**Product**
A floor robot that vacuums and mops, with a mains dock that charges it and empties its dust.

**Who and why**
Our online customers have mixed floors, pets and little time. Most returns are for hair jams, failed docking and parcel damage.

**Volume and price**
- 60,000 sets a year.
- Retail 299 euros; factory cost below 95 euros.

**Cleaning**
- Suction at least 4,500 Pa; speed at least 0.25 m/s.
- Holds 250 ml of dust and 200 ml of water.
- Rated 42 W from a 14.4 V pack.
- At least 90 minutes on the quiet setting; recharged within 4 hours.
- Maps rooms, also in the dark. Climbs onto 5 mm rugs. Never drives down stairs.
- Three years at an hour a day.

**Size and mass**
- Robot: at most 355 mm across, soft brush ends apart, and 105 mm high. It must turn on the spot within that 355 mm.
- Dock: at most 340 wide, 180 deep and 300 mm high, lid shut.
- Together at most 6 kg.

**Dock**
- Works when the robot arrives 5 mm off line.
- A month between emptyings by hand, at 50 ml of dust a day, without a dust cloud.
- 230 V, through our stock two-core cord with an IEC C17 connector.

**Shipping and ownership**
- One carton, which survives 0.8 m drops.
- Everything that winds up hair comes out without tools. The battery changes with an ordinary screwdriver.

**Standards**
- IEC 60335-1 and 60335-2-2; IEC 62133 and UN 38.3 for the pack.

**Maker**
An appliance factory with its own toolroom, presses, plastics shop and assembly lines. Regular suppliers cover machining, castings, sheet metal, extrusions, springs, rubber, foam, textiles, electronics, motors and plating.

The designer's answer:

## What a cleaning run asks

I allow 2.95 kg for the robot and 2.2 kg for the dock. With water and dirt the robot weighs about 32 N. Thick carpet at 20% resists with 6.4 N, the wet cloth, pressed down with 4 N, with about 2.4 N and the roller with 0.05 / 0.019 = 2.6 N. Together that is 11.4 N, should the cloth be left on.

The other severe case is the parcel. The dock's suction motor weighs 1 kg, so a 40 g landing loads its seat with 390 N.

## A body that can turn under a sofa

| Choice | Taken | Alternative | Why it loses |
|---|---|---|---|
| Plan | round, wheels within 5 mm of the centre | square front, 355 mm wide | corners 250 mm from the centre need 500 mm to turn |
| Mapping | laser scanner in a turret | camera in a flat lid | saves 19 mm of height, but is blind in the dark |
| Wheel drive | small brushed motor, 60:1 | motor in the hub | must give 0.22 N m itself; the geared one gives about 5 mN m |
| Emptying | dock sucks | robot's 28 W fan blows | too little power, and its filter lies in the way |
| Dust store | closed bag | open cup | tipping it raises dust |

The top cover is 76 mm high and the turret reaches 94.6 mm. Four posts guard the turning head. Two props carry the deck beside the turret, so a blow on top goes to the chassis.

## Three drives, one gear train

The cost aim decides this: both wheels and the side brush share five gears. The stages are 12:27, 12:36, 12:40 and 12:32, or 60:1.

| Axis | Needs | Gets |
|---|---|---|
| Each wheel | 0.22 N m at 85 rpm = 2.0 W | 4 W motor |
| Roller | 0.05 N m at 1,100 rpm = 5.8 W | 10 W motor, 7.2:1 |
| Side brush | 0.04 N m at 150 rpm = 0.6 W | 2 W motor |
| Suction fan | 0.005 N m at 38,000 rpm = 20 W | 28 W bought blower |

The 65 mm wheels push with 2 x 0.22 / 0.0325 = 13.5 N and run at 0.29 m/s.

At the 0.4 N m peak the last mesh carries 0.4 / 0.0128 = 31 N. On teeth of module 0.8 and 4 mm face, with a form factor of about 0.3, that is 33 MPa, which nylon bears briefly; the 18 MPa at 0.22 N m is to be life tested. Acetal and nylon alternate along the train, so like never meshes with like.

Each wheel's axle runs in a sintered bronze bush, with a stub in the lid beyond the gear. Half the robot's weight, 16 N, acts outside the bush and loads it with 16 x 22.1 / 14.35 = 25 N, or 1.1 MPa on the 2.8 mm land.

The gear pins are pressed into the case. In the lid only the third has a round hole; the others have slots along the line of centres. The lid then fits despite scatter, and the slots' flanks still take the tooth forces.

## Following the floor

Each wheel's gear case is also its arm. It swings 28 degrees about the motor's axis and lets the wheel drop 26 mm, so the motor's leads hardly move. A spring pushes the wheel down; near the end of the drop the arm presses a switch that reports a lifted robot.

The roller sits in a frame that tips about a front pivot. It rises 5.8 mm, more than the rug, and a rubber bellows joins its duct to the bin.

The caster roller has a radius of 11 mm. A 5 mm edge needs a push of 1.5 times its load, so the 8.5 N left after the drag of cloth and roller covers 5.5 N on the caster. Whether it carries less with an empty tank is still to be worked out.

The full tank sits behind the axle and would lift the nose. A 160 g steel block ahead of the axle gives 0.17 N m against the water's 0.23 N m; the other parts in the nose must supply the rest and outweigh bin and blower, which a sum of moments has to show.

## Dust and water in one drawer

One clear drawer holds about 320 ml of dust and 250 ml of water, with the filter between dust and fan. Inlet, fan and water joints are soft seals that part as it slides out. Three bars in the fan's inlet leave slots of at most 6.3 mm against fingers. Branched channels in the mop plate feed four outlets at equal distances.

## Finding the dock and emptying into it

The robot backs in. Fins beside the dock's mouth catch its port 6 mm to either side. Sprung leaves 10 mm wide meet 20 mm plates, and fixed horns stop the robot before a leaf is overbent.

A 650 W motor stands under the bag chamber. Suction opens the bin's rear flap and lifts the dust through a riser into a 2 L bag, enough for 40 days. The motor sits in a rubber cup; 390 N on the supporting 1,307 mm2 is 0.3 MPa. Its exhaust has its own housing, away from the mains board.

## Materials for 60,000 a year

Moulds pay at this volume. They ask for draft, even walls, about 2 mm in the robot and 3 mm in the dock's shells, and few side cores.

| Pieces | Material | Process and its demands |
|---|---|---|
| Chassis, battery door, dock base, shells, motor housing, duct's cover | PC-ABS V0 | moulded; flame retardant round cells and mains |
| Deck, cover, bumper, arms, brush frame, mop plate | ABS | moulded; catches formed through windows |
| Turret guard | PC-ABS | moulded; four side cores |
| Bin, its lids, port frame, dock panel | PC | moulded; tank cover and port frame weld to the bin |
| Gears | acetal, PA6 | moulded |
| Gear lids and covers, caster, brush hub | PA6 (side brush's lid ABS) | moulded |
| Tyres | TPE | moulded over the hubs |
| Roller sleeve; bellows, fan mounts; fill plug | NBR; EPDM; silicone | pressed |
| Foam seals, scraper, cloth | foam, EPDM, fabric | die cut |
| Contacts | phosphor bronze, nickel plated | stamped |
| Nose weight; caster stem | S235; C10C steel | sawn and drilled; cold headed |
| Springs | stainless 304 | coiled |
| Turret disc; riser | aluminium 5052; PVC | blanked; sawn |
| Boards | FR4 | etched and soldered |

Bought: scanner, blower, motors, pump, pack, filter, sensors, bushes, pins, screws, bag, suction motor, mains supply and C18 inlet.

## Leads, hoses and cut-outs

42 W at 14.4 V is 2.9 A, so the main board fuses the pack at 5 A. Everything on the deck plugs into the key board, and one 160 mm harness goes down to the main board. The charging contacts have three-way plugs that fit no other lead's socket; swapped, they make an open circuit. Hoses run from tank to pump and from pump to a drip nozzle over the mop.

Four sensors at the front look down for stairs. Two more watch the floor behind the wheels, from the rim outside the mop plate, because even a short move in reverse can end on a stair. They stand 61 mm behind the axle. At 0.29 m/s the wheels' 13.5 N stops the loaded robot's 3.3 kg in 0.5 x 3.3 x 0.29 x 0.29 / 13.5 = 0.010 m, which leaves about 0.18 s to respond. The keys, lift switches and pack protection cut the drives.

## Building and cleaning it

Gearboxes, brush frame, bin and dock units are built on the bench. The chassis takes caster, brush frame, wheels, side drive, pump, board, weight, contacts and blower from above or below. The bin slides in, then the finished deck goes on with eight screws from below. Bumper, battery, roller, side brush and mop follow.

The roller guard and mop plate unclip, the caster roller snaps out and the filter lifts out. Two screws free the battery door.

## Against the brief

| Target | Verdict |
|---|---|
| Robot 355 x 105 mm, turns within 355 mm | met: 322 x 94.6 mm; its body sweeps 334 mm |
| Dock 340 x 180 x 300 mm | met: 302 x 164 x 264 mm without the cord's plug |
| 6 kg | met by estimate: 5.15 kg |
| 4,500 Pa | blower rated 5,000 Pa; to be tested in the robot |
| 0.25 m/s | met: 0.29 m/s |
| 250 ml dust, 200 ml water | met by volume: about 320 and 250 ml; 250 ml of dust reaches above the inlet's sill, so filling is to be tested, and the inlet needs a flap if dust falls out |
| 42 W | to be tested: fan, roller, wheels, side brush and scanner total 50 W on their plates, so software must cap them |
| 90 minutes, quiet | to be tested: 37.4 Wh allows a mean of 25 W; 42 W gives 53 minutes |
| 4 hour charge | to be tested: 2.6 Ah / 0.9 A = 2.9 h, plus the taper |
| Mapping in the dark, rugs, stairs | to be tested, also for stairs in reverse: the rear sensors see the edge 61 mm before the wheels reach it, and braking takes 10 mm; going forward, the front pair sees it only 18 mm before the caster, which leaves 0.03 s, so a faster response must be shown or the pair moved forward |
| 5 mm off line | to be tested: the fins reach 6 mm |
| A month's dust, no cloud | capacity met: 2 L for 31 x 50 ml = 1.55 L; bag change to be tested |
| 230 V, C17 cord | met: C18 inlet rated 10 A, for about 3 A |
| Hair parts without tools | missed: the side brush and each wheel are held by a screw; before release a catch worked by hand must hold the brush, and another each wheel, which must come out downward with its arm, motor and spring because its well is too narrow to slide it off; the room for this beside the battery door is to be checked |
| Battery by screwdriver | met: two cross-head screws, and sprung contacts |
| One carton, 0.8 m drops | not shown: the carton isn't designed yet; for 40 g its cushions must give at least 0.8 / 40 = 0.020 m, then be drop tested |
| Three-year life, standards | to be tested; motor brushes and pack are the life risks: 1,095 h at 25 W takes 730 full charges, more than common cells are rated for, so longer-lived cells or a planned change of pack must be agreed |
| 95 euros | not costed, which is due before release; served by the shared gears, brushed motors and moulded pieces |

Trade-offs, the first three open until the buyer or a test has answered:
- The mop cannot lift, and comes off for carpet. The buyer must say whether that suits mixed floors; if not, it needs a lifting device.
- The mains supply stands on the duct's cover. This is moulded in the shells' PC-ABS V0, because clear PC isn't a flame-retardant grade, and must pass a glow-wire test in that.
- The bag's rubber ring should hold about 15 N. At 16 kPa the 33 mm spigot pushes with 13.7 N, too close for an estimate, so this needs an early test, and a stop behind the collar if the ring slips.
- The open dock lid reaches 21 mm behind the hinge lugs, so the dock needs room at the wall.

The model doesn't have the catches due before release yet: it still holds the side brush and each wheel by a screw.

design.py (build123d, millimetres) builds the pieces and their assembly, and ends with product, the parts list, where each made piece names the folder of its shop programs. Its other words: bodies: what moves as one, the first standing still; joins: how the copies of a body hold; joints: a tree, each at 0 in the pose drawn; stops: copies that meet at the end of a range; couples: gears, screws, belts and cables; followers: pushed along until they touch; rolls: how it runs on the floor; springs: their two ends; cables: drawn only; order: each copy with the way it comes from, and how far; show: about six seconds of the product at work; along: threaded on before the wire is fixed; bends: pressed aside as the other moves; limbs: a latch, tab or flap that bends as part of its piece; yearly: how many are made in a year; spec: the ratings, loads, sizes and flows of such a product; drives: what moves each axis. Part 1 of 4:

FILE: design.py
"""Lidar robot vacuum and mop, backed against its self-emptying dock. The front is -y; left is the robot's own, +x."""

import math
from functools import cache

from build123d import *


# Mouldings and screws
WALL, RIB, DRAFT = 2.0, 1.3, 0.6
BIG = dict(d=2.9, length=9.5, head=5.5, high=2.4, pilot=2.3, clear=3.2, boss=6.0)  # thread-forming screws
SMALL = dict(d=2.2, length=6.5, head=4.2, high=1.8, pilot=1.7, clear=2.4, boss=4.6)
BUSH_TIGHT, TIGHT, PIN_TIGHT, KNURL_TIGHT = 0.09, 0.04, 0.03, 0.015  # interference in plastic: of a bush, a shaft, a small dowel, and the shank of a knurled pin
GLUE_GAP, FOAM_T, FOAM_GAP = 0.1, 1.5, 1.0  # play of a glued seat; a foam seal, free and squeezed

# Body
BODY_R, REAR_R, TOP_Z, BELLY_Z = 160.0, 157.8, 76.0, 10.0
FLOOR_Z = BELLY_Z + WALL
RAMP_R, LEDGE_R, LEDGE_Z, INNER_WALL_R = 126.0, 138.0, 24.0, 149.4
RIM_Z, DECK_Z, COVER_Z = 30.0, 68.0, 72.0
WELL_Z, WELL_D, DECK_GATE = 58.0, 11.0, (0.0, 25.0)
WELLS = [(s * x, y) for x, y in ((24, -134), (79, -72), (138, 48), (92.6, 115.5)) for s in (1, -1)]
COVER_SCREWS = [(s * x, y) for x, y in ((52, -122), (88, -55), (130, -30), (60, 30), (110, 60), (45, 132)) for s in (1, -1)]
VENTS_Y, VENT_Z = range(68, 104, 5), (44.0, 62.0)

# Top cover, keys and turret
GAP_Y, COVER_FRONT_R, COVER_NOTCH_Y, NOTCH_X, NOTCH_ANGLE = -3.5, 143.0, -5.0, 147.0, 40.0
ARCH_Y, ARCH_R, ARCH_BORDER, ARCH_DEPTH = -18.5, 78.0, 8.5, 0.3
GRAIN_PITCH, GRAIN_W, GRAIN_DEPTH = 5.0, 3.6, 0.25  # diamond grain of the arched field
KEY_Y, KEY_L, KEY_W, KEY_PITCH, LAMP_Y, LAMP_D = -98.0, 45.0, 18.0, 27.0, -115.5, 2.2
KEY_POST_X, KEY_BOARD_Z, KEY_BOARD, BOARD_T = 33.0, 68.6, (-38.0, 38.0, -22.0, 13.0), 1.6
KEY_SKIRT_Z, KEY_PIN_D, KEY_PIN_Y, KEY_TAB, KEY_SWITCH_H, KEY_ROCK = 71.8, 2.4, 12.4, (2.0, 1.0), 5.1, 1.9
KEY_PIN_Z = KEY_BOARD_Z + KEY_PIN_D / 2 + 0.05
TURRET_Y, TURRET_R, TURRET_Z, SLOT_Z, POST_W, DISC_D, DISC_T = -24.0, 35.4, 94.6, (78.6, 89.0), 3.2, 65.0, 0.5
TURRET_BORE_R, TURRET_EAR_R, TURRET_EARS = 32.2, 40.0, (-90, 30, 150)
LIDAR_LUG_R, LIDAR_Z, LIDAR_LUG_Z, LIDAR_HEAD_D = 37.0, 55.0, 60.0, 61.0

# Bumper
STRIP_Z, BUMPER_Z, CHAMFER_Z, CHAMFER_R, BUMPER_LIP_R, BUMPER_END_Y = 21.5, 30.5, 71.5, 154.3, 147.0, -12.5
STRIP_R, STRIP_END_Y, BUMPER_TRAVEL = 162.0, -20.0, 4.0
WINDOW_Z, WINDOW_L, WINDOW_H, WINDOW_Y, BEZEL = 49.0, 48.0, 14.0, -155.8, 3.0
STRIP_SCREW_R, STRIP_SCREWS, STRIP_BOSS_Z, STRIP_FLANGE = 156.0, (-78, -42, -12, 12, 42, 78), 36.0, 2.1
GUIDE_R, GUIDE_ANGLES, GUIDE_D, GUIDE_Z, GUIDE_WASHER = 146.8, (-36, 0, 36), 4.6, (STRIP_Z - 0.15, 29.0), (2.7, 8.0, 0.8)
GUIDE_PLAY, GUIDE_SWING, STRIP_TONGUES = 0.15, 0.8, [(180, 16), (230, 80), (344, 16)]  # play in the slots, the middle one's at full travel, and start and arc of what runs under the ledge
LEVER_ANGLE, LEVER_R, LEVER_L, LEVER_Z, LEVER_H = 33.0, 136.0, 26.0, 63.0, 6.0
LEVER_T, LEVER_SPRING_AT, SPRING_D, SPRING_WIRE, SPRING_L, GATE, GATE_AT = 3.0, 16.0, 4.4, 0.4, 10.0, (11.0, 6.0), (26.2, -14.0)
FLAG_GAP, LEVER_STOP_AT = 1.6, 18.0  # from a lever's flag to the beam of its gate, and from its pivot to its stop

# Gear train of the wheels and the side brush: module, teeth of the pinion, teeth of the wheel
STAGES = [(0.5, 12, 27), (0.5, 12, 36), (0.6, 12, 40), (0.8, 12, 32)]
SHIFT, BACKLASH = 0.3, 0.14
SPINDLES = [sum(m * (a + b) / 2 for m, a, b in STAGES[:k]) for k in range(5)]
RATIO = math.prod(b / a for _, a, b in STAGES)
ARM_L, CASE_H, CASE_R, CASE_WALL = SPINDLES[-1], 12.0, (15.2, 16.0), 1.6
GEAR_W, GEAR_Z, GEAR_PIN, PIN_L, PIN_FLOOR = 4.0, (2.7, 11.3), 2.0, 12.0, 0.9
PIN_PLAY, PIN_SLOT_L, PIN_SLOT_PLAYS = 0.04, 2.5, (0.04, 0.15)  # seats of the gear pins in the lid: round for the third, slots for the first and second
CASE_SCREWS, MOTOR_SCREW_V = [(15.5, 12.2), (15.5, -12.2), (ARM_L + 17.2, 0)], 8.5
AXLE_D, AXLE_SHOULDER, AXLE_JOURNAL, AXLE_SQUARE, AXLE_FLATS, BUSH = 8.0, 5.1, 15.5, 20.3, 5.5, (8.0, 12.0, 8.0)
AXLE_PLAY, AXLE_LAND, STUB_SEAT, STUB_PLAY, STUB_L, STUB_BOSS = 0.06, 2.8, 6.8, 0.15, 2.7, 9.6  # the stub is the axle's second bearing, beyond the gear

# Wheel modules
WHEEL_R, WHEEL_W, HUB_R, TREADS, ARM_X, PIVOT_Y, ARM_DROP = 32.5, 16.5, 27.5, 20, 120.0, -50.0, 28.0
AXLE_Y = PIVOT_Y + ARM_L
WELL_BOX, HOOD_Z, SLEEVE_L, SLEEVE_D, TRUNNION_D = (99.0, 138.3, -68.0, 41.0), WHEEL_R + CASE_R[1], 18.7, 27.6, 4.0
HOOD_SCREWS = [(95.0, -70.0), (142.6, -8.0), (127.0, 45.5)]
LUG_V, LUG_U, LUG_T, LUG_BRACE, WHEEL_SPRING_L, WHEEL_SPRING_D, WHEEL_SPRING_WIRE = 26.0, 3.0, 3.0, 13.6, 50.0, 8.0, 0.9
SWITCH, SWITCH_AT, PLUNGER_X, PLUNGER_D, PLUNGER_TRAVEL = (12.8, 5.8, 6.5), (110.0, -58.5), 1.5, 1.6, 2.5
LIFT_PAD, LIFT_PRESS = (9.7, 15.25), 1.5  # the flat that the dropped arm turns up to the switch: its reach and its height over the pivot; how far it presses the plunger

# Side brush
SIDE_AT, SIDE_R, SIDE_ARM_R, SIDE_HEADING, TUFT = (-97.0, -92.0), 88.0, 38.0, -93.0, (3.6, 2.2)
SIDE_ANGLE, SIDE_Z, SIDE_LUGS, SIDE_ARM_Z, TUFT_HOLE = 166.0, 42.4, [(30.0, -20.0), (-8.0, 20.0)], 6.5, (2.0, 8.0)
SIDE_ARM, SIDE_ROOT_R, TANG, TANG_R, SIDE_ARMS = (5.8, 4.0), 15.0, (3.2, 1.6), 21.0, (0, 120, 240)

# Caster
CASTER_Y, CASTER_WELL_R, CASTER_ROOF_Z, CASTER_TOP_Z = -116.0, 20.5, 28.0, 40.0
CASTER_R, CASTER_W, CASTER_TRAIL, CASTER_PIN, STEM_D, FORK_Z = 11.0, 14.0, 7.0, 3.0, 4.0, 23.8
CASTER_PIN_L, CHEEK_T, SEAT_MOUTH = 18.0, 3.4, 2.7

# Roller and its floating frame
ROLLER_Y, ROLLER_R, ROLLER_X, CORE_D, ROWS, TWIST = 18.0, 19.0, (-78.0, 72.0), 20.0, 4, 40.0
TUNNEL_R, FRAME_X, FRAME_Z, FRAME_PIVOT_Y, FRAME_PIN_D, FRAME_LIFT = 20.5, (-93.0, 79.0), 7.0, -24.0, 5.0, 8.0
FRAME_DROP, GUARD_RAMP, GUARD_CATCH, BLADE_GAP = 1.0, (7.4, 5.5), 0.85, 1.3
PIVOT_SCREW, REST_X, REST_Z, CLIP_X = (82.0, -31.0), 32.0, 16.0, 48.0
ROLLER_STAGES, ROLLER_GEAR_ANGLE, GEAR_COVER_H = [(0.8, 13, 35), (0.8, 12, 32)], 140.0, 12.0
GEAR_COVER_SCREWS, GEAR_LUG_T, GEAR_BOSS_L, BRUSH_BAY = [(-14.0, 19.0), (13.0, 49.5)], 1.5, 6.8, (-94.5, 96.0, -15.5, 46.0)
DUCT_W, DUCT_Y, DUCT_TOP, INLET_Z = 48.0, 22.0, 59.0, 46.0
BELLOWS_Y, BELLOWS_BORE, BELLOWS_WALL, FOLDS, FOLD_DEPTH = (41.6, 49.6), 1.0, 0.8, 2, 4.5

# Bin and tank
BIN_X, BIN_Y, BIN_Z, BIN_R, DIVIDER_X = 85.0, (54.0, 147.0), (12.2, 62.0), 157.0, (-22.0, -19.0)
PORT, PORT_Z, FILTER_X, FILTER_Y = (36.0, 16.0), 26.0, (59.0, 71.0), (55.9, 137.8)
LID_HINGE, VALVE_AT, FILL_AT, FILL_D, VENT_AT = (-18.0, 65.0), (-70.0, 20.0), (-54.0, 112.0), 16.0, (-54.0, 90.0)
PORT_FRAME, FLAP_HINGE, FLAP_OPEN, LATCH_TRAVEL = (26.0, 14.4, 43.0, 156.0), (151.0, 39.8), 60.0, 2.3
BAY_WALL_Y, BAY_Z, LID_RAILS_X, RAIL_Y, RAIL_STEP = 52.5, 40.0, (25.0, 65.0), ((55.0, 61.0), (125.0, 131.0)), 1.2
CATCH_X, CATCH_W, CATCH_T, CATCH_Z, CATCH_LUG, CATCH_BEND = 77.0, 10.0, 1.3, 51.0, 0.9, 5.0
BOLT_Y, BOLT_Z, BOLT_RAMP, WINGS = (147.4, 152.8), 69.6, 22.0, (34.0, 45.0, 61.0)

# Fan, pump, mop, battery, boards and sensors
FAN_Y, FAN_Z, FAN_R, FAN_X, FAN_INLET_D, FAN_HUB_D, CRADLE_X, RUBBER = 70.0, 40.0, 26.0, (91.0, 115.0), 29.0, 32.0, 121.0, 3.0
FAN_SPIGOT_L, FAN_BAR_T, FAN_BAR_PITCH = 4.0, 1.2, 7.5  # bars in the inlet keep a finger off the impeller when the bin is out
PUMP_AT, PUMP_SCREWS, PUMP_Z, DRIP_AT = (-111.0, 74.0), (-12.0, 12.0), 22.0, (-93.0, 62.0)
NOZZLE_D, NOZZLE_BORE = 3.0, 1.6  # for silicone hose of 2 bore
MOP_R, MOP_Y, CLOTH_T, CLOTH_GAP, MOP_T = 141.0, 47.5, 4.0, 2.5, 1.8  # the cloth, free and squeezed on the floor: about 4 N
CHANNEL, CHANNEL_PITCH, CHANNEL_COVER_T, OUTLET_PITCH = (2.5, 2.0), 4.5, 1.4, 64.0
TAPE, TAPE_SUNK, TAPES = (80.0, 10.0, 0.8), 0.6, [(s * x, y) for x, y in ((50.0, 54.0), (43.0, 103.0)) for s in (1, -1)]
MOP_HOOKS = [(s * x, y, way) for x, y, way in ((102.0, 49.5, 1), (94.0, 97.0, -1)) for s in (1, -1)]
PACK, PACK_Y, PACK_BAY, PACK_ROOF_Z, DOOR_SCREW = (135.6, 37.5, 19.5), -57.0, (-68.5, 68.5, -76.5, -37.5), 32.0, (75.0, -52.0)
CONNECTOR, CONNECTOR_AT, CONNECTOR_EAR, CONNECTOR_Z, CONNECTOR_T, POLE_PITCH = (9.0, 13.0), (61.0, PACK_Y), 10.5, 38.0, 1.5, 4.0
MAIN_BOARD, MAIN_Y, MAIN_Z, MAIN_HOLES = (140.0, 55.0), -56.5, 43.0, [(s * 52.0, t * 13.0) for s in (1, -1) for t in (1, -1)]
MAIN_SOCKETS = {name: (x, y, 90) for name, x, y in (("battery", 63.5, -8), ("left wheel", 65, 7.5), ("plus contact", 65, 21), ("minus contact", -65, -7), ("right wheel", -65, 7.5), ("pump", -65, 21))}
MAIN_SOCKETS |= {name: (x, 23.5, 0) for name, x in (("fan", 55), ("roller", 44))}
MAIN_SOCKETS |= {name: (x, -23.5, 0) for name, x in (("left cliffs", 59), ("deck", 22), ("front", -1), ("speaker", -23), ("side brush", -42), ("right cliffs", -59))}
KEY_SOCKETS = {"main board": (19.5, 8.5), "lidar": (-14.0, 8.5), "wall": (-20.5, -8.0), "right eye": (-10.0, -8.0), "left eye": (20.5, -8.0), "right gate": (-18.0, -17.5), "left gate": (18.0, -17.5)}
BEACON_SOCKETS, SOCKET_H, POWER_SOCKET_H = [(-22.0, 10.0), (27.0, 10.0), (-31.0, 2.0), (-31.5, 11.0)], 6.0, 11.0  # JST PH, and VH for the battery
PROPS, PROP_W, PROP_HOLE, REAR_PROP_X = [(35.0, -39.0), (-35.0, -39.0)], 7.0, 9.0, (29.0, 41.0)  # carry the deck round the turret
WEIGHT, WEIGHT_AT, WEIGHT_ANGLE, WEIGHT_Z, WEIGHT_HOLES = (55.0, 25.0, 15.0), (81.0, -101.0), 39.0, 31.0, [(18.0, -3.0), (-18.0, -3.0)]  # keeps the caster down with the tank full
SPEAKER_AT, SPEAKER_D = (50.0, -98.0), 28.0
CLIFF, CLIFF_Z = (14.0, 7.0, 9.0), 26.0
CLIFFS = [(s * x, y, s * a) for x, y, a in ((52.0, -127.0, 22), (116.0, -74.5, 0), (135.9, 66.3, -64)) for s in (1, -1)]  # the last pair looks down behind the wheels
FRONT_SENSOR, WALL_SENSOR, WALL_ANGLE = (30.0, 9.0, 10.0), (10.0, 7.0, 8.0), 174.0
EYE, EYE_AT, EYE_LEAD_AT = (8.0, 7.0, 3.8), (13.0, 152.0), (50.0, -68.0)
CONTACT_ANGLE, CONTACT_SCREW_R, CONTACT_W, CONTACT_T, CONTACT_RADIUS = 43.0, 146.0, 20.0, 0.25, 1.2

# Dock
DOCK_Y, DOCK_W, DOCK_D, DOCK_CORNER, DOCK_SEAM_Z, DOCK_RIM_Z, DOCK_TOP_Z = 198.0, 296.0, 106.0, 26.0, 133.0, 255.0, 264.0
RECESS_W, RECESS_Z, RECESS_CORNER, BROW_Z, BAR_Z, BAR_L, OVAL = 196.0, 116.0, 13.0, 91.0, 126.0, 22.0, (65.0, 74.0, 26.0, 6.0)
DOCK_WALL, DOCK_FLOOR_Z, PANEL_Y, MOUTH_L, SEAL_W = 3.0, 6.0, (-49.0, -37.0), 3.0, 3.1
DOCK_POSTS = [(s * 123.5, t * 30.0) for s in (1, -1) for t in (1, -1)]
DOCK_FEET = [(s * 98.0, y) for y in (-38.0, 42.0) for s in (1, -1)]
DOCK_MOTOR_AT, DOCK_MOTOR_D, DOCK_MOTOR_Z, RISER_AT, RISER_D = (76.0, 5.0), 84.0, (10.0, 128.0), (-120.0, 0.0), 32.0
DUCT_SCREWS, DUCT_FEET = [(26.0, -24.0), (-26.0, -24.0), (0.0, 20.5), (-98.0, 20.5), (-98.0, -20.5)], [(0.0, 0.0), (-90.0, 0.0)]
SUPPLY_AT, SUPPLY_HOLES, SUPPLY_Z = (-48.0, 0.0), (-32.0, 32.0), 53.0
BAG_X, BAG_Z, BAG_INLET_Z, COLLAR, HOLDER_X, SPIGOT = (-93.0, 128.0), (146.0, 249.0), 200.0, (58.0, 70.0, 2.0), -101.0, (33.0, 6.0)
BEAD_H, BEAD_LAND, BEAD_PLAY = 0.6, 0.5, 0.2  # the spigot's bead, and the collar's play behind it
DOCK_HINGE, DOCK_HINGE_X, DOCK_LID_OPEN = (59.5, 255.0), 62.0, 100.0
HORN_R, HORN_Z, HORN_SCREW_R, LEAF_W, LEAF_SET = 162.5, 33.0, 176.0, 10.0, 13.0  # a leaf leans so many degrees further out when free
FUNNEL_PLAY, FUNNEL_ANGLE, FUNNEL_Y, FUNNEL_FINS = 0.6, 35.0, (-42.5, -50.5), (17.0, 28.0, 39.0)
BEACON, BEACON_Z, BEACON_GAP, BEACON_HOLE_X, BEAM_Z, BEAM_PITCH, VANE_PEG_X = (76.0, 34.0), 112.0, 16.0, 32.0, 104.0, 3.9, 9.5
HOUSING_R, HOUSING_Z, HOUSING_Y, BRUSH_HOLDER_ANGLE, MOTOR_LEAD_AT, OUTLET_FOAM_T = 35.4, 94.5, 49.3, 135.0, (48.5, 35.0), 10.0
BAG_POST_R, BAG_RIBS_X, BAG_SWITCH_Z, BAG_LEAD_AT = 29.0, (-60.0, 0.0, 60.0), 182.0, (-106.0, 24.0)
SOCKET, SOCKET_AT, INLET_PIN_X, SHELL_GATE = (27.5, 20.0), (-60.0, 70.0), 7.0, (0.0, 12.0)


# ---------------------------------------------------------------- outlines and features

FRONT = Plane((0, 0, 0), x_dir=(1, 0, 0), z_dir=(0, -1, 0))  # sketch in x, z; depth runs to -y
SIDE = Plane.YZ  # sketch in y, z; depth runs to +x


def lean(height, draft=DRAFT):
    return abs(height) * math.tan(math.radians(draft))


def polar(r, angle, at=(0, 0)):
    return at[0] + r * math.cos(math.radians(angle)), at[1] + r * math.sin(math.radians(angle))


def poly(points, r=0):
    face = Face(Wire.make_polygon([(*p, 0) for p in points]))
    face = face if face.normal_at().Z > 0 else Face(Wire.make_polygon([(*p, 0) for p in points[::-1]]))
    return face.fillet_2d(r, face.vertices()) if r else face


def rect(x0, x1, y0, y1, r=0):
    return poly([(x0, y0), (x1, y0), (x1, y1), (x0, y1)], r)


def oblong(length, width, at=(0, 0), r=0, angle=0):
    return Location((*at, 0), angle) * rect(-length / 2, length / 2, -width / 2, width / 2, r)


def disc(d, at=(0, 0)):
    return Pos(*at) * Face(Wire.make_circle(d / 2))


def capsule(a, ra, b, rb):
    """Two circles and the tangents between them."""
    way = math.degrees(math.atan2(b[1] - a[1], b[0] - a[0]))
    turn = math.degrees(math.acos((ra - rb) / math.dist(a, b)))
    p, q, r, s = polar(ra, way - turn, a), polar(rb, way - turn, b), polar(rb, way + turn, b), polar(ra, way + turn, a)
    return Face(Wire([Edge.make_line(p, q), Edge.make_three_point_arc(q, polar(rb, way, b), r), Edge.make_line(r, s), Edge.make_three_point_arc(s, polar(-ra, way, a), p)]))


def stadium(length, width, at=(0, 0)):
    half = (length - width) / 2
    return capsule((at[0] - half, at[1]), width / 2, (at[0] + half, at[1]), width / 2)


def merged(first, *others):
    return first.fuse(*others).clean().face()


def common(first, second):
    return first.intersect(second).face()


def less(first, *others):
    return first.cut(*others).face()


def prism(outline, z0, z1, draft=DRAFT, on=Plane.XY):
    """The outline, true to size at z0, drawn to z1 and narrowing by the draft."""
    way = Vector(0, 0, z1 - z0)
    solid = Solid.extrude(Pos(0, 0, z0) * outline, way)
    if draft:
        sides = [f for f in solid.faces() if abs(f.normal_at().Z) < 0.5]
        solid = solid.draft(sides, Plane((0, 0, z0), z_dir=way), draft)
    return on.location * solid


def turned(profile, arc=360, start=0, at=(0, 0), on=Plane.XY):
    """A profile of (radius, height) points, revolved."""
    section = Face(Wire.make_polygon([(r, 0, z) for r, z in profile]))
    return on.location * Pos(*at) * Solid.revolve(section, arc, Axis.Z).rotate(Axis.Z, start)


def box(x0, x1, y0, y1, z0, z1):
    return Solid.make_box(abs(x1 - x0), abs(y1 - y0), abs(z1 - z0), Plane((min(x0, x1), min(y0, y1), min(z0, z1))))


def pad(outlines, z0, z1, draft=DRAFT, on=Plane.XY, mode=Mode.ADD):
    add([prism(o, z0, z1, draft, on) for o in (outlines if isinstance(outlines, list) else [outlines])], mode=mode)


def pocket(outlines, z0, z1, draft=DRAFT, on=Plane.XY):
    pad(outlines, z0, z1, draft, on, Mode.SUBTRACT)


def holes(d, points, z0, z1, on=Plane.XY):
    pocket([disc(d, p) for p in points], z0, z1, 0, on)


def seats(d, points, mouth, floor):
    """Deep holes: drafted as a lead-in from the mouth, and true to size over their last stretch."""
    step = floor - math.copysign(2.6, floor - mouth)
    cut(*[turned([(0, mouth), (d / 2 + lean(step - mouth, 0.8), mouth), (d / 2, step), (d / 2, floor), (0, floor)], at=p) for p in points])


def bosses(d, points, z0, z1, on=Plane.XY):
    """Round bosses from z0 to z1, d across at z1."""
    pad([disc(d + 2 * lean(z1 - z0), p) for p in points], z0, z1, DRAFT, on)


def cut(*solids):
    add(list(solids), mode=Mode.SUBTRACT)


def both(x, y):
    return [(x, y), (-x, y)]


def left_right(x0, x1, y0, y1):
    return [rect(x0, x1, y0, y1), rect(-x1, -x0, y0, y1)]


def toothed(module, teeth, shift):
    """An involute spur gear of 20 degrees, with a tooth on +x."""
    pitch = module * teeth / 2
    base, tip, root = pitch * math.cos(math.radians(20)), pitch + module * (1 + shift), pitch - module * (1.25 - shift)
    involute = lambda r: math.tan(a := math.acos(min(base / r, 1))) - a
    thick = module * (math.pi / 2 + 2 * shift * math.tan(math.radians(20)) - BACKLASH / 2)
    half = lambda r: math.degrees(thick / (2 * pitch) + involute(pitch) - involute(r))
    low, edges = max(base, root), []
    for k in range(teeth):
        at, after = 360 * k / teeth, 360 * (k + 1) / teeth
        rise, fall = ([polar(r, at + s * half(r)) for r in (low, (low + tip) / 2, tip)] for s in (-1, 1))
        edges += [Edge.make_three_point_arc(*rise), Edge.make_line(rise[2], fall[2]), Edge.make_three_point_arc(*fall[::-1])]
        floor = [fall[0], polar(root, at + half(low) * 1.08), polar(root, after - half(low) * 1.08), polar(low, after - half(low))]
        floor = floor if low > root + 0.05 else floor[::3]
        edges += [Edge.make_line(p, q) for p, q in zip(floor, floor[1:])]
    return Face(Wire(edges))


def tube(bore, outer, length):
    with BuildPart() as part:
        with BuildSketch():
            Circle(outer / 2)
            Circle(bore / 2, mode=Mode.SUBTRACT)
        extrude(amount=length)
    return part.part


# ---------------------------------------------------------------- top cover, turret and bumper

def body_outline(front_r, notch_y, rear_r, corner=0):
    """The front circle and the wider rear half, joined by the slanted steps where the bumper ends."""
    slope = math.tan(math.radians(NOTCH_ANGLE))
    step = [(x, notch_y + (x - NOTCH_X) * slope) for x in (120, 200)]
    behind = poly([*step, (200, 200), (-200, 200), *[(-x, y) for x, y in step[::-1]]])
    outline = merged(disc(2 * front_r, (0, GAP_Y)), common(disc(2 * rear_r), behind))
    inner = [v for v in outline.vertices() if abs(math.dist((v.X, v.Y), (0, GAP_Y)) - front_r) < 0.01 and v.Y < 0]
    return outline.fillet_2d(corner, inner) if corner else outline


def arch(r):
    return merged(disc(2 * r, (0, ARCH_Y)), rect(-r, r, -BODY_R, ARCH_Y))


def eye_notches():
    return [oblong(EYE[0] + 0.3, 12, (x, y + 2)) for x, y in both(*EYE_AT)]


def grain_points():
    """A diamond lattice over the arched field, clear of its rim, the turret, the key and the lamp."""
    step, clear, rows = GRAIN_PITCH / 2, GRAIN_W / 2 + 0.6, range(-60, 60)
    lattice = [(i * step, KEY_Y + j * step) for i in rows for j in rows if (i + j) % 2 == 0]
    return [(x, y) for x, y in lattice if math.hypot(x, max(y - ARCH_Y, 0)) < ARCH_R - ARCH_BORDER - clear and math.hypot(x, y - GAP_Y) < COVER_FRONT_R - WALL - clear
            and math.hypot(x, y - TURRET_Y) > TURRET_R + clear and math.hypot(max(abs(x) - (KEY_L - KEY_W) / 2, 0), y - KEY_Y) > KEY_W / 2 + clear and math.hypot(x, y - LAMP_Y) > LAMP_D / 2 + clear]


def grain_dimple():
    """A shallow pyramid, point down, that reaches a little past the face it is sunk in."""
    rim, tip = [(*polar(0.6 * GRAIN_W, a), 0.2 * GRAIN_DEPTH) for a in range(0, 360, 90)], (0, 0, -GRAIN_DEPTH)
    return Solid(Shell([Face(Wire.make_polygon(corners)) for corners in [rim, *[(rim[k - 1], rim[k], tip) for k in range(4)]]]))


def make_top_cover():
    rim_r, under = REAR_R - lean(COVER_Z - RIM_Z), TOP_Z - WALL
    with BuildPart() as cover:
        pad(body_outline(COVER_FRONT_R, COVER_NOTCH_Y, rim_r, 6), COVER_Z, TOP_Z, 1)
        fillet(cover.faces().sort_by(Axis.Z)[-1].edges(), 2.2)
        pocket(body_outline(COVER_FRONT_R - WALL, COVER_NOTCH_Y + 2.6, rim_r - WALL, 8), COVER_Z, under, 1)
        pocket(less(arch(ARCH_R), arch(ARCH_R - ARCH_BORDER)), TOP_Z, TOP_Z - ARCH_DEPTH, 0)  # border of the arched field
        bosses(SMALL["boss"], COVER_SCREWS, under, DECK_Z + WALL)
        holes(SMALL["pilot"], COVER_SCREWS, DECK_Z, TOP_Z - 0.9)
        bosses(SMALL["boss"], both(KEY_POST_X, KEY_Y), under, KEY_BOARD_Z)
        holes(SMALL["pilot"], both(KEY_POST_X, KEY_Y), DECK_Z, TOP_Z - 0.9)
        pad([oblong(5.6, 2, (0, KEY_Y + s * (KEY_PIN_Y - 1.4))) for s in (1, -1)], under, KEY_BOARD_Z + 0.05)  # forks over the key's pins
        pocket(merged(disc(KEY_PIN_D + 0.2, (0, KEY_PIN_Z)), poly([*both(KEY_PIN_D / 2 + 0.1, KEY_PIN_Z), *both(KEY_PIN_D / 2 + 0.2, DECK_Z)[::-1]])), -KEY_Y - KEY_PIN_Y, KEY_PIN_Y - KEY_Y, 0, FRONT)
        pad([oblong(RIB, 150, (x, 30)) for x in (-100, -75, 75, 100)] + [oblong(RIB, 110, (x, 85)) for x in (-25, 25)], under, DECK_Z + WALL + 0.2)
        holes(2 * TURRET_R + 0.5, [(0, TURRET_Y)], under, TOP_Z)
        pocket(stadium(KEY_L + 0.6, KEY_W + 0.6, (0, KEY_Y)), TOP_Z, under, 0)
        holes(LAMP_D, [(0, LAMP_Y)], under, TOP_Z)
        pocket(eye_notches(), COVER_Z, under, 0)
        dimple = grain_dimple()
        cut(*[Pos(x, y, TOP_Z) * dimple for x, y in grain_points()])
    return cover.part


def turret_window(reach):
    """The steel that forms the window toward -y; its flanks run along the posts."""
    near, rise = 20.0, SLOT_Z[1] - SLOT_Z[0]
    ends = [FRONT.offset(y).location * oblong(2 * y - POST_W * math.sqrt(2), rise + 2 * lean(y - 33, 1.5) * (1 if y > 33 else -1), (0, sum(SLOT_Z) / 2), 2.6) for y in (near, reach)]
    return Solid.make_loft([e.outer_wire() for e in ends], ruled=True)


def make_turret_guard():
    foot, ears = DECK_Z + WALL, [polar(TURRET_EAR_R, a) for a in TURRET_EARS]
    top_r, roof = TURRET_R - lean(TURRET_Z - foot, 1.3), TURRET_Z - DISC_T - WALL
    with BuildPart() as guard:
        add(turned([(TURRET_BORE_R, foot), (TURRET_R, foot), (top_r, TURRET_Z - 1.4), (top_r - 1.4, TURRET_Z), (DISC_D / 2 + 0.15, TURRET_Z), (DISC_D / 2 + 0.15, TURRET_Z - DISC_T),
                    (0, TURRET_Z - DISC_T), (0, roof), (TURRET_BORE_R - lean(roof - foot, 1.3), roof)]))
        pad([capsule(polar(TURRET_R + 1.5, a), 4, p, 3.4) for a, p in zip(TURRET_EARS, ears)], foot, foot + WALL, 0)
        holes(SMALL["clear"], ears, foot, foot + WALL)
        cut(*[turret_window(TURRET_R + 2).rotate(Axis.Z, a) for a in range(0, 360, 90)])
    return guard.part


def make_turret_disc():
    with BuildPart() as cap:
        with BuildSketch():
            Circle(DISC_D / 2)
        extrude(amount=DISC_T)
    return cap.part


def make_key():
    """A rocker over the two switches, whose domes centre it. Its pins lie between the board and the cover."""
    edge = KEY_W / 2
    with BuildPart() as key:
        pad(stadium(KEY_L, KEY_W), KEY_SKIRT_Z, TOP_Z + 0.1, 1)
        fillet(key.faces().sort_by(Axis.Z)[-1].edges(), 0.4)
        pad(oblong(KEY_L + 2 * KEY_TAB[0], 4), KEY_SKIRT_Z, KEY_SKIRT_Z + KEY_TAB[1], 0)  # tabs under the cover take a hard press
        pocket(stadium(KEY_L - 3, KEY_W - 3), KEY_SKIRT_Z, TOP_Z - 1.4, 1)
        for s in (1, -1):
            pad(poly([*both(KEY_PIN_D / 2, KEY_PIN_Z), *both(KEY_PIN_D / 2 + 0.3, KEY_SKIRT_Z)[::-1]]), s * (edge - 1.5), s * edge, 0, FRONT)
            pad(disc(KEY_PIN_D, (0, KEY_PIN_Z)), s * (edge - 1.5), s * KEY_PIN_Y, 0, FRONT)
        pad([disc(2.4, p) for p in both(KEY_PITCH / 2, 0)], TOP_Z - 1.4, KEY_BOARD_Z + KEY_SWITCH_H + 0.2, 0)  # pips over the switches
    return key.part


def make_light_pipe():
    with BuildPart() as pipe:
        add(turned([(0, -3.4), (2.0, -3.4), (2.4, 0), (LAMP_D / 2 - 0.03, 0), (LAMP_D / 2 - 0.03, WALL), (0, WALL)]))
    return pipe.part


def bumper_r(z):
    return BODY_R - lean(z - BUMPER_Z)


def strip_screws():
    return [polar(STRIP_SCREW_R, a - 90) for a in STRIP_SCREWS]


def guide_posts():
    return [polar(GUIDE_R, a - 90) for a in GUIDE_ANGLES]


def window_outline(grow):
    return oblong(WINDOW_L + 2 * grow, WINDOW_H + 2 * grow, (0, WINDOW_Z), 5 + grow)


def make_bumper():
    under, outer = TOP_Z - WALL, bumper_r(CHAMFER_Z)
    with BuildPart() as bumper:
        add(turned([(BODY_R, BUMPER_Z), (outer, CHAMFER_Z), (CHAMFER_R, TOP_Z), (140, TOP_Z), (140, under), (CHAMFER_R - 0.7, under), (outer - WALL, CHAMFER_Z - 0.9), (BODY_R - WALL, BUMPER_Z)], 190, 175))
        pocket(body_outline(BUMPER_LIP_R, BUMPER_END_Y, 180, 3), TOP_Z, BUMPER_Z - 1)
        pad([disc(SMALL["boss"] + 0.2, p) for p in strip_screws()], STRIP_BOSS_Z, STRIP_Z + STRIP_FLANGE)
        seats(SMALL["pilot"] - 0.1, strip_screws(), STRIP_Z + STRIP_FLANGE, STRIP_BOSS_Z - 1.5)
        pocket(window_outline(2.25), BODY_R + 1, 150, 0, FRONT)
    return bumper.part


def make_bumper_strip():
    flange, inner = STRIP_Z + STRIP_FLANGE, BODY_R - 1
    with BuildPart() as strip:
        add(turned([(153, STRIP_Z), (STRIP_R - 0.6, STRIP_Z), (STRIP_R, STRIP_Z + 0.6), (STRIP_R - 0.1, BUMPER_Z - 0.6), (STRIP_R - 0.7, BUMPER_Z), (inner + 0.1, BUMPER_Z), (inner, flange), (153, flange)], 180, 180))
        add([turned([(LEDGE_R + 4.6, STRIP_Z), (154, STRIP_Z), (154, flange), (LEDGE_R + 4.6, flange)], arc, start) for start, arc in STRIP_TONGUES])  # run under the chassis' ledge
        pocket([rect(-170, 170, STRIP_END_Y, 10)], BUMPER_Z, STRIP_Z - 1, 2)
        holes(SMALL["clear"], strip_screws(), STRIP_Z, flange)
        for (x, y), a in zip(guide_posts(), GUIDE_ANGLES):  # the middle slot widens, so that a knock from the side swings the bumper about the far post
            near, far = GUIDE_D / 2 + GUIDE_PLAY, GUIDE_D / 2 + (GUIDE_PLAY if a else GUIDE_SWING)
            pocket(capsule((x, y - 0.1), near, (x, y - BUMPER_TRAVEL + far - near + 0.1), far), flange, STRIP_Z, 0)
    return strip.part


def bumper_skin(grow):
    return turned([(0, BUMPER_Z), (BODY_R + grow, BUMPER_Z), (bumper_r(CHAMFER_Z) + grow, CHAMFER_Z), (0, CHAMFER_Z)])


def make_bezel():
    with BuildPart() as bezel:
        pad(window_outline(BEZEL), 150, BODY_R + 2, 0, FRONT)
        cut(bumper_skin(0))
        pad(window_outline(2.2), BODY_R + 2, -WINDOW_Y, DRAFT, FRONT)
        add(bumper_skin(1.1), mode=Mode.INTERSECT)
        pocket(window_outline(1.0), BODY_R + 1.2, -WINDOW_Y, 10, FRONT)
    return bezel.part


def make_window():
    with BuildPart() as pane:
        pad(window_outline(1.6), -WINDOW_Y, -WINDOW_Y - 1.4, 1, FRONT)
    return pane.part


# ---------------------------------------------------------------- chassis and deck

def lever_point(side, along, out):
    """A place by a bumper lever: along it from its pivot, and outward."""
    x, y = polar(LEVER_L - along, LEVER_ANGLE, polar(LEVER_R + out, LEVER_ANGLE - 90))
    return side * x, y


def by_lever(side, length, width, along, out):
    return oblong(length, width, lever_point(side, along, out), angle=side * LEVER_ANGLE)


SIDE_PLANE = Plane((*polar(-ARM_L, SIDE_ANGLE, SIDE_AT), SIDE_Z), x_dir=(*polar(1, SIDE_ANGLE), 0), z_dir=(0, 0, -1))
SIDE_POSTS = [tuple(SIDE_PLANE.from_local_coords(p))[:2] for p in SIDE_LUGS]
HOOD_POSTS = [p for x, y in HOOD_SCREWS for p in both(x, y)]
PUMP_POSTS = [(PUMP_AT[0] + x, PUMP_AT[1]) for x in PUMP_SCREWS]
BOARD_POSTS = [(x, MAIN_Y + y) for x, y in MAIN_HOLES]
LIDAR_POSTS = [polar(LIDAR_LUG_R, a, (0, TURRET_Y)) for a in range(45, 360, 90)]
GUARD_POSTS = [polar(TURRET_EAR_R, a, (0, TURRET_Y)) for a in TURRET_EARS]
CONTACT_POSTS = both(*polar(CONTACT_SCREW_R, CONTACT_ANGLE))
CONTACT_WIRES = both(*polar(CONTACT_SCREW_R + 5.6, CONTACT_ANGLE))
WEIGHT_PLACE = Location((*WEIGHT_AT, WEIGHT_Z), WEIGHT_ANGLE)
WEIGHT_POSTS = [tuple((WEIGHT_PLACE * Pos(*p)).position)[:2] for p in WEIGHT_HOLES]
CONNECTOR_POSTS = [(CONNECTOR_AT[0], CONNECTOR_AT[1] + s * CONNECTOR_EAR) for s in (1, -1)]


def belly(inset, top, rear_top):
    """The chassis' outside, or a surface inside it: a ramp and ledge at the front, a flat floor at the rear."""
    low, wall = BELLY_Z + inset, INNER_WALL_R - 1.25 * inset
    front = turned([(0, low), (RAMP_R - 0.45 * inset, low), (LEDGE_R - 0.45 * inset, LEDGE_Z + inset), (wall, LEDGE_Z + inset), (wall + lean(top - LEDGE_Z) * (inset - 1), top), (0, top)])
    rear = turned([(0, low), (REAR_R - 2.3 - 0.4 * inset, low), (REAR_R - 0.3 - inset, FLOOR_Z + 0.4 * inset), (REAR_R - inset, rear_top), (0, rear_top)])
    return front.fuse(rear & prism(rect(-170, 170, inset - lean(rear_top - RIM_Z), 170), rear_top, BELLY_Z - 1))


def floor_at(point):
    r = math.hypot(*point) + 2
    return FLOOR_Z if point[1] > 0 else FLOOR_Z + (LEDGE_Z - BELLY_Z) * min(max((r - RAMP_R) / (LEDGE_R - RAMP_R), 0), 0.93)


def cliff_outlines(length, width):
    return [oblong(length, width, (x, y), angle=a) for x, y, a in CLIFFS]


def wheel_openings(grow):
    x0, x1, y0, y1 = WELL_BOX
    return left_right(x0 - grow, x1 + grow, y0 - grow, y1 + grow)


def pack_bay(grow):
    x0, x1, y0, y1 = PACK_BAY
    return rect(x0 - grow, x1 + grow, y0 - grow, y1 + grow, 2 + grow)


def door_ears(r):
    return [capsule((x * 0.85, y), r, (x, y), r) for x, y in both(*DOOR_SCREW)]


def speaker_slots():
    return [oblong(2 * math.sqrt(11.5**2 - y * y), 2, (SPEAKER_AT[0], SPEAKER_AT[1] + y)) for y in range(-8, 9, 4)]


def mop_slots():
    return [oblong(8, 3.0, (x, y)) for x, y, _ in MOP_HOOKS]

def make_chassis():
    root, top, caster, fan = BELLY_Z + 0.5, TOP_Z - WALL - 0.3, (0, CASTER_Y), (FAN_Y, FAN_Z)
    with BuildPart() as chassis:
        # Walls and posts that rise from the floor
        pad(wheel_openings(0), root, WHEEL_R)
        pad(pack_bay(WALL + 0.2), root, PACK_ROOF_Z + WALL)
        pad(door_ears(6.5), root, 16.5)
        pad(disc(2 * (CASTER_WELL_R + WALL), caster), root, CASTER_ROOF_Z + WALL)
        pad(left_right(BIN_X + 0.3, BIN_X + 2.8, BAY_WALL_Y - 2.6, 120), root, BAY_Z)
        pad(left_right(BIN_X + 0.3, BIN_X + 2.8, 118, 140), root, RIM_Z)
        pad(rect(-BIN_X - 2, BIN_X + 2, BAY_WALL_Y - 2.6, BAY_WALL_Y), root, 34)
        pad(rect(-30, 30, BAY_WALL_Y - 2.6, BAY_WALL_Y), root, 60)
        pad(left_right(*REAR_PROP_X, BAY_WALL_Y - 2.6, BAY_WALL_Y), root, DECK_Z)
        pad(rect(-72, 72, BRUSH_BAY[2] - 2.2, BRUSH_BAY[2]), root, 22)
        pad([rect(x - 0.8, x + 0.8, PACK_BAY[3] + 0.5, BRUSH_BAY[2] - 1) for x in (-60, -20, 20, 60)], root, 21)
        pad(left_right(REST_X - 2, REST_X + 2, BRUSH_BAY[3], BAY_WALL_Y - 1), root, REST_Z - lean(BRUSH_BAY[3] + 3 - FRAME_PIVOT_Y, FRAME_DROP))
        pad(left_right(80, 84, PIVOT_SCREW[1], FRAME_PIVOT_Y + 5), root, ROLLER_R)
        pad(oblong(2.4, 43, (CRADLE_X, FAN_Y)), root, FAN_Z)
        pad(cliff_outlines(CLIFF[0] + 3.2, CLIFF[1] + 3.2), root, CLIFF_Z + 3)
        pad(disc(SPEAKER_D + 3.2, SPEAKER_AT), root, FLOOR_Z + 4)
        bosses(WELL_D, WELLS, root, WELL_Z)
        for d, points, z in ((BIG, HOOD_POSTS, WHEEL_R), (BIG, SIDE_POSTS, SIDE_Z - WALL), (BIG, PUMP_POSTS, PUMP_Z), (BIG, WEIGHT_POSTS, WEIGHT_Z), (BIG, both(*DOOR_SCREW), 23), (SMALL, both(*PIVOT_SCREW), ROLLER_R), (SMALL, CONTACT_POSTS, 17)):
            bosses(d["boss"], points, root, z)
        bosses(NOZZLE_D, [DRIP_AT], root, 19)
        add(belly(1, TOP_Z, TOP_Z).fuse(box(120, 140, -70, -40, LEDGE_Z, top), box(-140, -120, -70, -40, LEDGE_Z, top)), mode=Mode.INTERSECT)
        bosses(BIG["boss"], BOARD_POSTS, PACK_ROOF_Z + WALL, MAIN_Z)
        bosses(SMALL["boss"], CONNECTOR_POSTS, PACK_ROOF_Z + WALL, CONNECTOR_Z)
        bosses(9, [caster], CASTER_ROOF_Z + WALL, CASTER_TOP_Z)
        pad([oblong(PROP_W, 2, p, angle=a) for p in PROPS for a in (0, 90)], PACK_ROOF_Z + WALL, DECK_Z)
        pad([disc(GUIDE_D, p) for p in guide_posts()], LEDGE_Z, GUIDE_Z[0], 0)
        pad([disc(GUIDE_D, p) for p in guide_posts()], LEDGE_Z, GUIDE_Z[1])
        # The shell, whose tall front wall stands behind the bumper
        add(belly(0, top, RIM_Z).cut(belly(WALL, TOP_Z, RIM_Z + 1)).cut(prism(rect(-170, 170, -8, 170), TOP_Z, RIM_Z)))
        pocket([oblong(35, 14, p, angle=s * 67) for s, p in zip((1, -1), both(*polar(150, 67 - 90)))], TOP_Z, WHEEL_R)
        pocket(oblong(10, 24, polar(148, side := math.degrees(math.atan2(*SIDE_AT[::-1]))), angle=side), TOP_Z, LEDGE_Z + 3.5)
        pocket([by_lever(s, 14, 8, LEVER_L, 12) for s in (1, -1)], TOP_Z, LEVER_Z - 5)
        pocket(oblong(FRONT_SENSOR[0] + 2 * lean(TOP_Z - WINDOW_Z), 8, (0, -148)), TOP_Z, WINDOW_Z - FRONT_SENSOR[2] / 2)
        pocket(rect(-BIN_X - 0.65, BIN_X + 0.65, 125, 170), RIM_Z + 1, FLOOR_Z)
        pocket(rect(-21.8, 21.8, 47, 55), 61, INLET_Z - 11)
        pocket(oblong(6.2, 8, (VALVE_AT[0], BAY_WALL_Y - 1)), 35, VALVE_AT[1] - 3, 0.5)
        # Openings from below
        pocket(wheel_openings(0.2 - WALL), BELLY_Z, WHEEL_R + 1)
        pocket(rect(*BRUSH_BAY), BELLY_Z, FLOOR_Z, 0)
        pocket(pack_bay(0), BELLY_Z, PACK_ROOF_Z)
        pocket(door_ears(4.7), BELLY_Z, 14.5)
        pocket(disc(2 * CASTER_WELL_R, caster), BELLY_Z, CASTER_ROOF_Z)
        pocket([disc(WELL_D - 2.8, p) for p in WELLS], BELLY_Z, WELL_Z - WALL)
        pocket(disc(17.6, SIDE_AT), BELLY_Z, 30)
        pocket(cliff_outlines(CLIFF[0] - 2, CLIFF[1] - 1.6), BELLY_Z, CLIFF_Z)
        pocket(cliff_outlines(CLIFF[0] + GLUE_GAP, CLIFF[1] + GLUE_GAP), CLIFF_Z + 3, CLIFF_Z, 0)
        pocket(speaker_slots() + mop_slots(), BELLY_Z, FLOOR_Z + 0.01, 0)
        pocket(disc(SPEAKER_D + 0.2, SPEAKER_AT), FLOOR_Z + 4, FLOOR_Z + 1, 0)
        pocket(disc(SPEAKER_D - 4, SPEAKER_AT), FLOOR_Z + 1, FLOOR_Z, 0)
        # Half seats of the arms, the brush frame and the fan
        for s in (1, -1):
            holes(SLEEVE_D + 0.3, [(PIVOT_Y, WHEEL_R)], s * 98, s * 102, SIDE)
            holes(TRUNNION_D + 0.15, [(PIVOT_Y, WHEEL_R)], s * 135, s * 139.2, SIDE)
            holes(FRAME_PIN_D + 0.25, [(FRAME_PIVOT_Y, ROLLER_R)], s * 79, s * 85, SIDE)
        holes(FAN_INLET_D + 2 * RUBBER, [fan], BIN_X, BIN_X + 4, SIDE)
        holes(FAN_HUB_D + 2 * RUBBER, [fan], CRADLE_X - 2, CRADLE_X + 2, SIDE)
        # Screw holes and ways for leads
        holes(BIG["clear"], WELLS, WELL_Z - WALL, WELL_Z)
        cut(*[prism(disc(BIG["pilot"], p), max(floor_at(p), z - 25), z, 0) for points, z in ((HOOD_POSTS, WHEEL_R), (SIDE_POSTS, SIDE_Z - WALL), (PUMP_POSTS, PUMP_Z), (WEIGHT_POSTS, WEIGHT_Z)) for p in points])
        seats(BIG["pilot"] - 0.1, BOARD_POSTS, MAIN_Z, PACK_ROOF_Z + 1.2)
        holes(BIG["pilot"], both(*DOOR_SCREW), 14, 23)
        holes(SMALL["pilot"], both(*PIVOT_SCREW), FLOOR_Z, ROLLER_R)
        holes(SMALL["pilot"], CONTACT_POSTS, BELLY_Z, 17)
        holes(SMALL["pilot"], guide_posts(), GUIDE_Z[0], GUIDE_Z[1] - 1.2)
        pocket([oblong(5.2, 7, p, 1, s * CONTACT_ANGLE) for s, p in zip((1, -1), CONTACT_WIRES)], BELLY_Z, FLOOR_Z + 0.5, 0)  # pass the contacts' plugs
        holes(NOZZLE_BORE, [DRIP_AT], BELLY_Z, 19)
        holes(STEM_D + 0.15, [caster], CASTER_ROOF_Z, CASTER_TOP_Z)
        holes(SMALL["pilot"], CONNECTOR_POSTS, PACK_ROOF_Z, CONNECTOR_Z)
        pocket(oblong(CONNECTOR[0] + 0.4, CONNECTOR[1] + 0.4, CONNECTOR_AT), PACK_ROOF_Z, PACK_ROOF_Z + WALL, 0)
    return chassis.part


def vent_cores():
    """The steel of the exhaust slots in the left of the rear wall."""
    middle, high = sum(VENT_Z) / 2, VENT_Z[1] - VENT_Z[0]
    return [prism(oblong(2.6, high, (y, middle), 0.9), math.sqrt(159**2 - (y - 1.3) ** 2), math.sqrt(153**2 - (y + 1.3) ** 2), 1, SIDE) for y in VENTS_Y]


def wall_notch():
    return oblong(8, WALL_SENSOR[0] + 2 * lean(WALL_SENSOR[2]) + GLUE_GAP, polar(REAR_R - 1, WALL_ANGLE), angle=WALL_ANGLE)


def deck_openings():
    x0, x1, y0, y1 = KEY_BOARD
    return [disc(2 * TURRET_BORE_R - 0.4, (0, TURRET_Y)), rect(x0 - 1, x1 + 1, KEY_Y + y0 - 1, KEY_Y + y1 + 1, 2), rect(-5.5, 5.5, BOLT_Y[0] - 0.7, BOLT_Y[1] + 0.2), *[oblong(6, 12, p, 2) for p in both(*EYE_LEAD_AT)]]


def make_deck():
    top, fan, seat = DECK_Z + WALL, (FAN_Y, FAN_Z), -LEVER_T / 2 - SPRING_L
    wall_r = lambda z: REAR_R - lean(z - RIM_Z)
    pivots = [lever_point(s, 0, 0) for s in (1, -1)]
    with BuildPart() as deck:
        # Rear wall, open for the bin
        add(turned([(REAR_R, RIM_Z), (wall_r(COVER_Z), COVER_Z), (wall_r(COVER_Z) - WALL, COVER_Z), (REAR_R - WALL, RIM_Z)], 180))
        pocket(rect(-170, 170, -10, 4.4), RIM_Z, COVER_Z)
        pocket(rect(-BIN_X - 1, BIN_X + 1, 110, 170), RIM_Z, DECK_Z)
        pocket(wall_notch(), RIM_Z, RIM_Z + WALL_SENSOR[2])
        pocket(eye_notches(), COVER_Z, top, 0)
        cut(*vent_cores())
        # Plate, with what hangs from it
        pad(body_outline(COVER_FRONT_R - 2, COVER_NOTCH_Y + 1.5, REAR_R - 1.4), DECK_Z, top, 0)
        pad(disc(3.8, DECK_GATE), top, COVER_Z, 0)  # stub of the sprue
        bosses(BIG["boss"] + 0.5, WELLS, DECK_Z, WELL_Z)
        bosses(SMALL["boss"], LIDAR_POSTS, DECK_Z, LIDAR_LUG_Z + WALL)
        bosses(SMALL["boss"], GUARD_POSTS, DECK_Z, DECK_Z - 3)
        pad([rect(BIN_X + 0.6, BIN_X + 2.8, BAY_WALL_Y - 2.6, 104), oblong(2.2, 43, (CRADLE_X, FAN_Y))], DECK_Z, FAN_Z + 0.1)
        holes(FAN_INLET_D + 2 * RUBBER, [fan], BIN_X, BIN_X + 4, SIDE)
        holes(FAN_HUB_D + 2 * RUBBER, [fan], CRADLE_X - 2, CRADLE_X + 2, SIDE)
        for (y0, y1), z in zip(RAIL_Y, (LID_HINGE[1], LID_HINGE[1] + RAIL_STEP)):  # rails that press the bin's lid on its gasket over the last of its way in
            pad([rect(x - 0.7, x + 0.7, y0, y1 + 7) for x in LID_RAILS_X], DECK_Z, z + 0.02)
            pocket(poly([(y1, z), (y1 + 7.5, z), (y1 + 7.5, z + 1.6)]), LID_RAILS_X[0] - 2, LID_RAILS_X[1] + 2, 0, SIDE)
        # Posts, stops and spring seats of the bumper levers
        pad([disc(9, p) for p in pivots], DECK_Z, LEVER_Z + LEVER_H / 2 + 0.15, 0)
        bosses(5.86, pivots, LEVER_Z + LEVER_H / 2 + 0.15, LEVER_Z - LEVER_H / 2 - 0.15)
        pad([by_lever(s, 5, 2, LEVER_STOP_AT, LEVER_T / 2 + 1.05) for s in (1, -1)], DECK_Z, LEVER_Z - LEVER_H / 2)
        pad([by_lever(s, 8, 1.8, LEVER_SPRING_AT, seat - 0.85) for s in (1, -1)], DECK_Z, LEVER_Z - 3.5)
        pad([by_lever(s, 2.2, 4, LEVER_SPRING_AT, seat + 1) for s in (1, -1)], LEVER_Z - 1.1, LEVER_Z + 1.1, 0)
        pocket([by_lever(s, 4, 4.4, LEVER_SPRING_AT, seat + 2.25) for s in (1, -1)] + [by_lever(s, GATE[0] + GLUE_GAP, GATE[1] + GLUE_GAP, *GATE_AT) for s in (1, -1)], DECK_Z, top, 0)
        pocket(deck_openings(), DECK_Z - 4, top, 0)
        seats(BIG["pilot"] - 0.1, WELLS + pivots, WELL_Z, top)
        seats(SMALL["pilot"] - 0.1, LIDAR_POSTS + GUARD_POSTS, LIDAR_LUG_Z, top)
        holes(SMALL["clear"], COVER_SCREWS, DECK_Z, top)
    return deck.part


def make_bumper_lever():
    reach, half = bumper_r(LEVER_Z - LEVER_H / 2 + 3) - WALL - LEVER_R - 0.03, LEVER_T / 2
    with BuildPart() as lever:
        for way in (1, -1):
            pad([disc(9.4), rect(0, LEVER_L + half, -half, half), capsule((LEVER_L, 0), half, (LEVER_L, reach - half), half), rect(LEVER_L + 0.3, LEVER_L + half, GATE_AT[1] + FLAG_GAP, 0)], 0, way * LEVER_H / 2, 0.5)
        pad(oblong(2.2, 5, (LEVER_SPRING_AT, -2)), -1.1, 1.1, 0)  # the spring's peg
        holes(6.2, [(0, 0)], -LEVER_H / 2, LEVER_H / 2)
    return lever.part


def make_return_spring():
    return tube(SPRING_D - 2 * SPRING_WIRE, SPRING_D, SPRING_L)


def make_battery_door():
    ears = both(*DOOR_SCREW)
    with BuildPart() as door:
        pad([pack_bay(-0.25), *door_ears(4.45)], BELLY_Z, FLOOR_Z, 0)
        pad([disc(8.9, p) for p in ears], FLOOR_Z, 14.5, 0)
        holes(6.2, ears, BELLY_Z, BELLY_Z + 2.5)
        holes(BIG["clear"], ears, BELLY_Z, 14.5)
    return door.part


def make_counterweight():
    with BuildPart() as weight:
        pad(oblong(*WEIGHT[:2]), 0, WEIGHT[2], 0)
        holes(BIG["clear"], WEIGHT_HOLES, 0, WEIGHT[2])
    return weight.part


def bent_strip(width, foot, hole, legs):
    """A contact strip: a foot along -x with its screw hole, and from x = 0 on, legs of (bend, length)."""
    radii, centre, heading = (CONTACT_RADIUS, CONTACT_RADIUS + CONTACT_T), (0, CONTACT_RADIUS + CONTACT_T), -90
    with BuildPart() as strip:
        with BuildSketch(FRONT):
            with BuildLine():
                Polyline((0, CONTACT_T), (-foot, CONTACT_T), (-foot, 0), (0, 0))
                for bend, length in legs:
                    onward = polar(length, heading + bend + 90, centre)
                    for r in radii:
                        ThreePointArc(*[polar(r, heading + k * bend / 2, centre) for k in range(3)])
                        Line(polar(r, heading + bend, centre), polar(r, heading + bend, onward))
                    centre, heading = onward, heading + bend
                Line(*[polar(r, heading, centre) for r in radii])
            make_face()
        extrude(amount=width / 2, both=True)
        holes(SMALL["clear"], [(-hole, 0)], 0, CONTACT_T)
    return strip.part


CONTACT_BEND_R = REAR_R - CONTACT_RADIUS
CONTACT = dict(width=CONTACT_W, foot=CONTACT_BEND_R - CONTACT_SCREW_R + 4, hole=CONTACT_BEND_R - CONTACT_SCREW_R, legs=[(90, 16.0)])
# The dock's leaf meets the robot with a round knuckle, and its tip turns back into the horn. Foot and leg spring 3.9 to the docked robot (1 N), and 4.6 more to the horn's face
DOCK_LEAF_Z, LEAF_LEGS = 6.0, [(72, 17.0), (85, 10.0)]
DOCK_LEAF_R = REAR_R + 0.1 + CONTACT_RADIUS + CONTACT_T + polar(LEAF_LEGS[0][1], LEAF_LEGS[0][0])[0]
DOCK_CONTACT = dict(width=LEAF_W, foot=HORN_SCREW_R - DOCK_LEAF_R + 3.3, hole=HORN_SCREW_R - DOCK_LEAF_R, legs=LEAF_LEGS)


def make_charging_contact():
    return bent_strip(**CONTACT)


def make_dock_contact():
    return bent_strip(**DOCK_CONTACT)


def bare_board(outline, mounting, d):
    with BuildPart() as board:
        extrude(outline, amount=BOARD_T, dir=(0, 0, 1))
        holes(d, mounting, 0, BOARD_T)
    return board.part


def make_main_board():
    return bare_board(less(oblong(*MAIN_BOARD), *[disc(PROP_HOLE, (x, y - MAIN_Y)) for x, y in PROPS]), MAIN_HOLES, BIG["clear"])


def make_key_board():
    return bare_board(rect(*KEY_BOARD), both(KEY_POST_X, 0), SMALL["clear"])


BEACON_HOLES = both(BEACON_HOLE_X, BEAM_Z - BEACON_Z) + both(VANE_PEG_X, BEAM_Z - BEACON_Z)


def make_beacon_board():
    return bare_board(oblong(*BEACON), BEACON_HOLES, SMALL["clear"])


# ---------------------------------------------------------------- gear train; z runs from the motor's face through the case

def wheel_teeth(module, teeth):
    """A driven wheel, turned so that a gap looks at the pinion on its -x side."""
    return toothed(module, teeth, -SHIFT).rotate(Axis.Z, 180 / teeth * (1 - teeth % 2))


def pinion(module, teeth, bore):
    with BuildPart() as gear:
        pad(toothed(module, teeth, SHIFT), 0, GEAR_W + 0.4, 0)
        holes(bore - TIGHT, [(0, 0)], 0, GEAR_W + 0.4)
    return gear.part


def cluster(first, second, length, pin):
    """The wheel of one stage, with the pinion of the next on top of it."""
    rim, hub = first[0] * (first[2] / 2 - 4.2), second[0] * (second[1] / 2 + 1.6)
    with BuildPart() as gear:
        pad(wheel_teeth(first[0], first[2]), 0, GEAR_W, 0)
        if rim - hub > 1.5:
            pocket(less(disc(2 * rim), disc(2 * hub)), GEAR_W, WALL, 0)
        pad(toothed(second[0], second[1], SHIFT), GEAR_W, length, 0)
        holes(pin + 0.1, [(0, 0)], 0, length)
    return gear.part


def make_motor_pinion():
    return pinion(*STAGES[0][:2], 2.0)


def make_first_gear():
    return cluster(*STAGES[0:2], GEAR_Z[1] - GEAR_Z[0], GEAR_PIN)


def make_second_gear():
    return cluster(*STAGES[1:3], GEAR_Z[1] - GEAR_Z[0], GEAR_PIN)


def make_third_gear():
    return cluster(*STAGES[2:4], GEAR_Z[1] - GEAR_Z[0], GEAR_PIN)
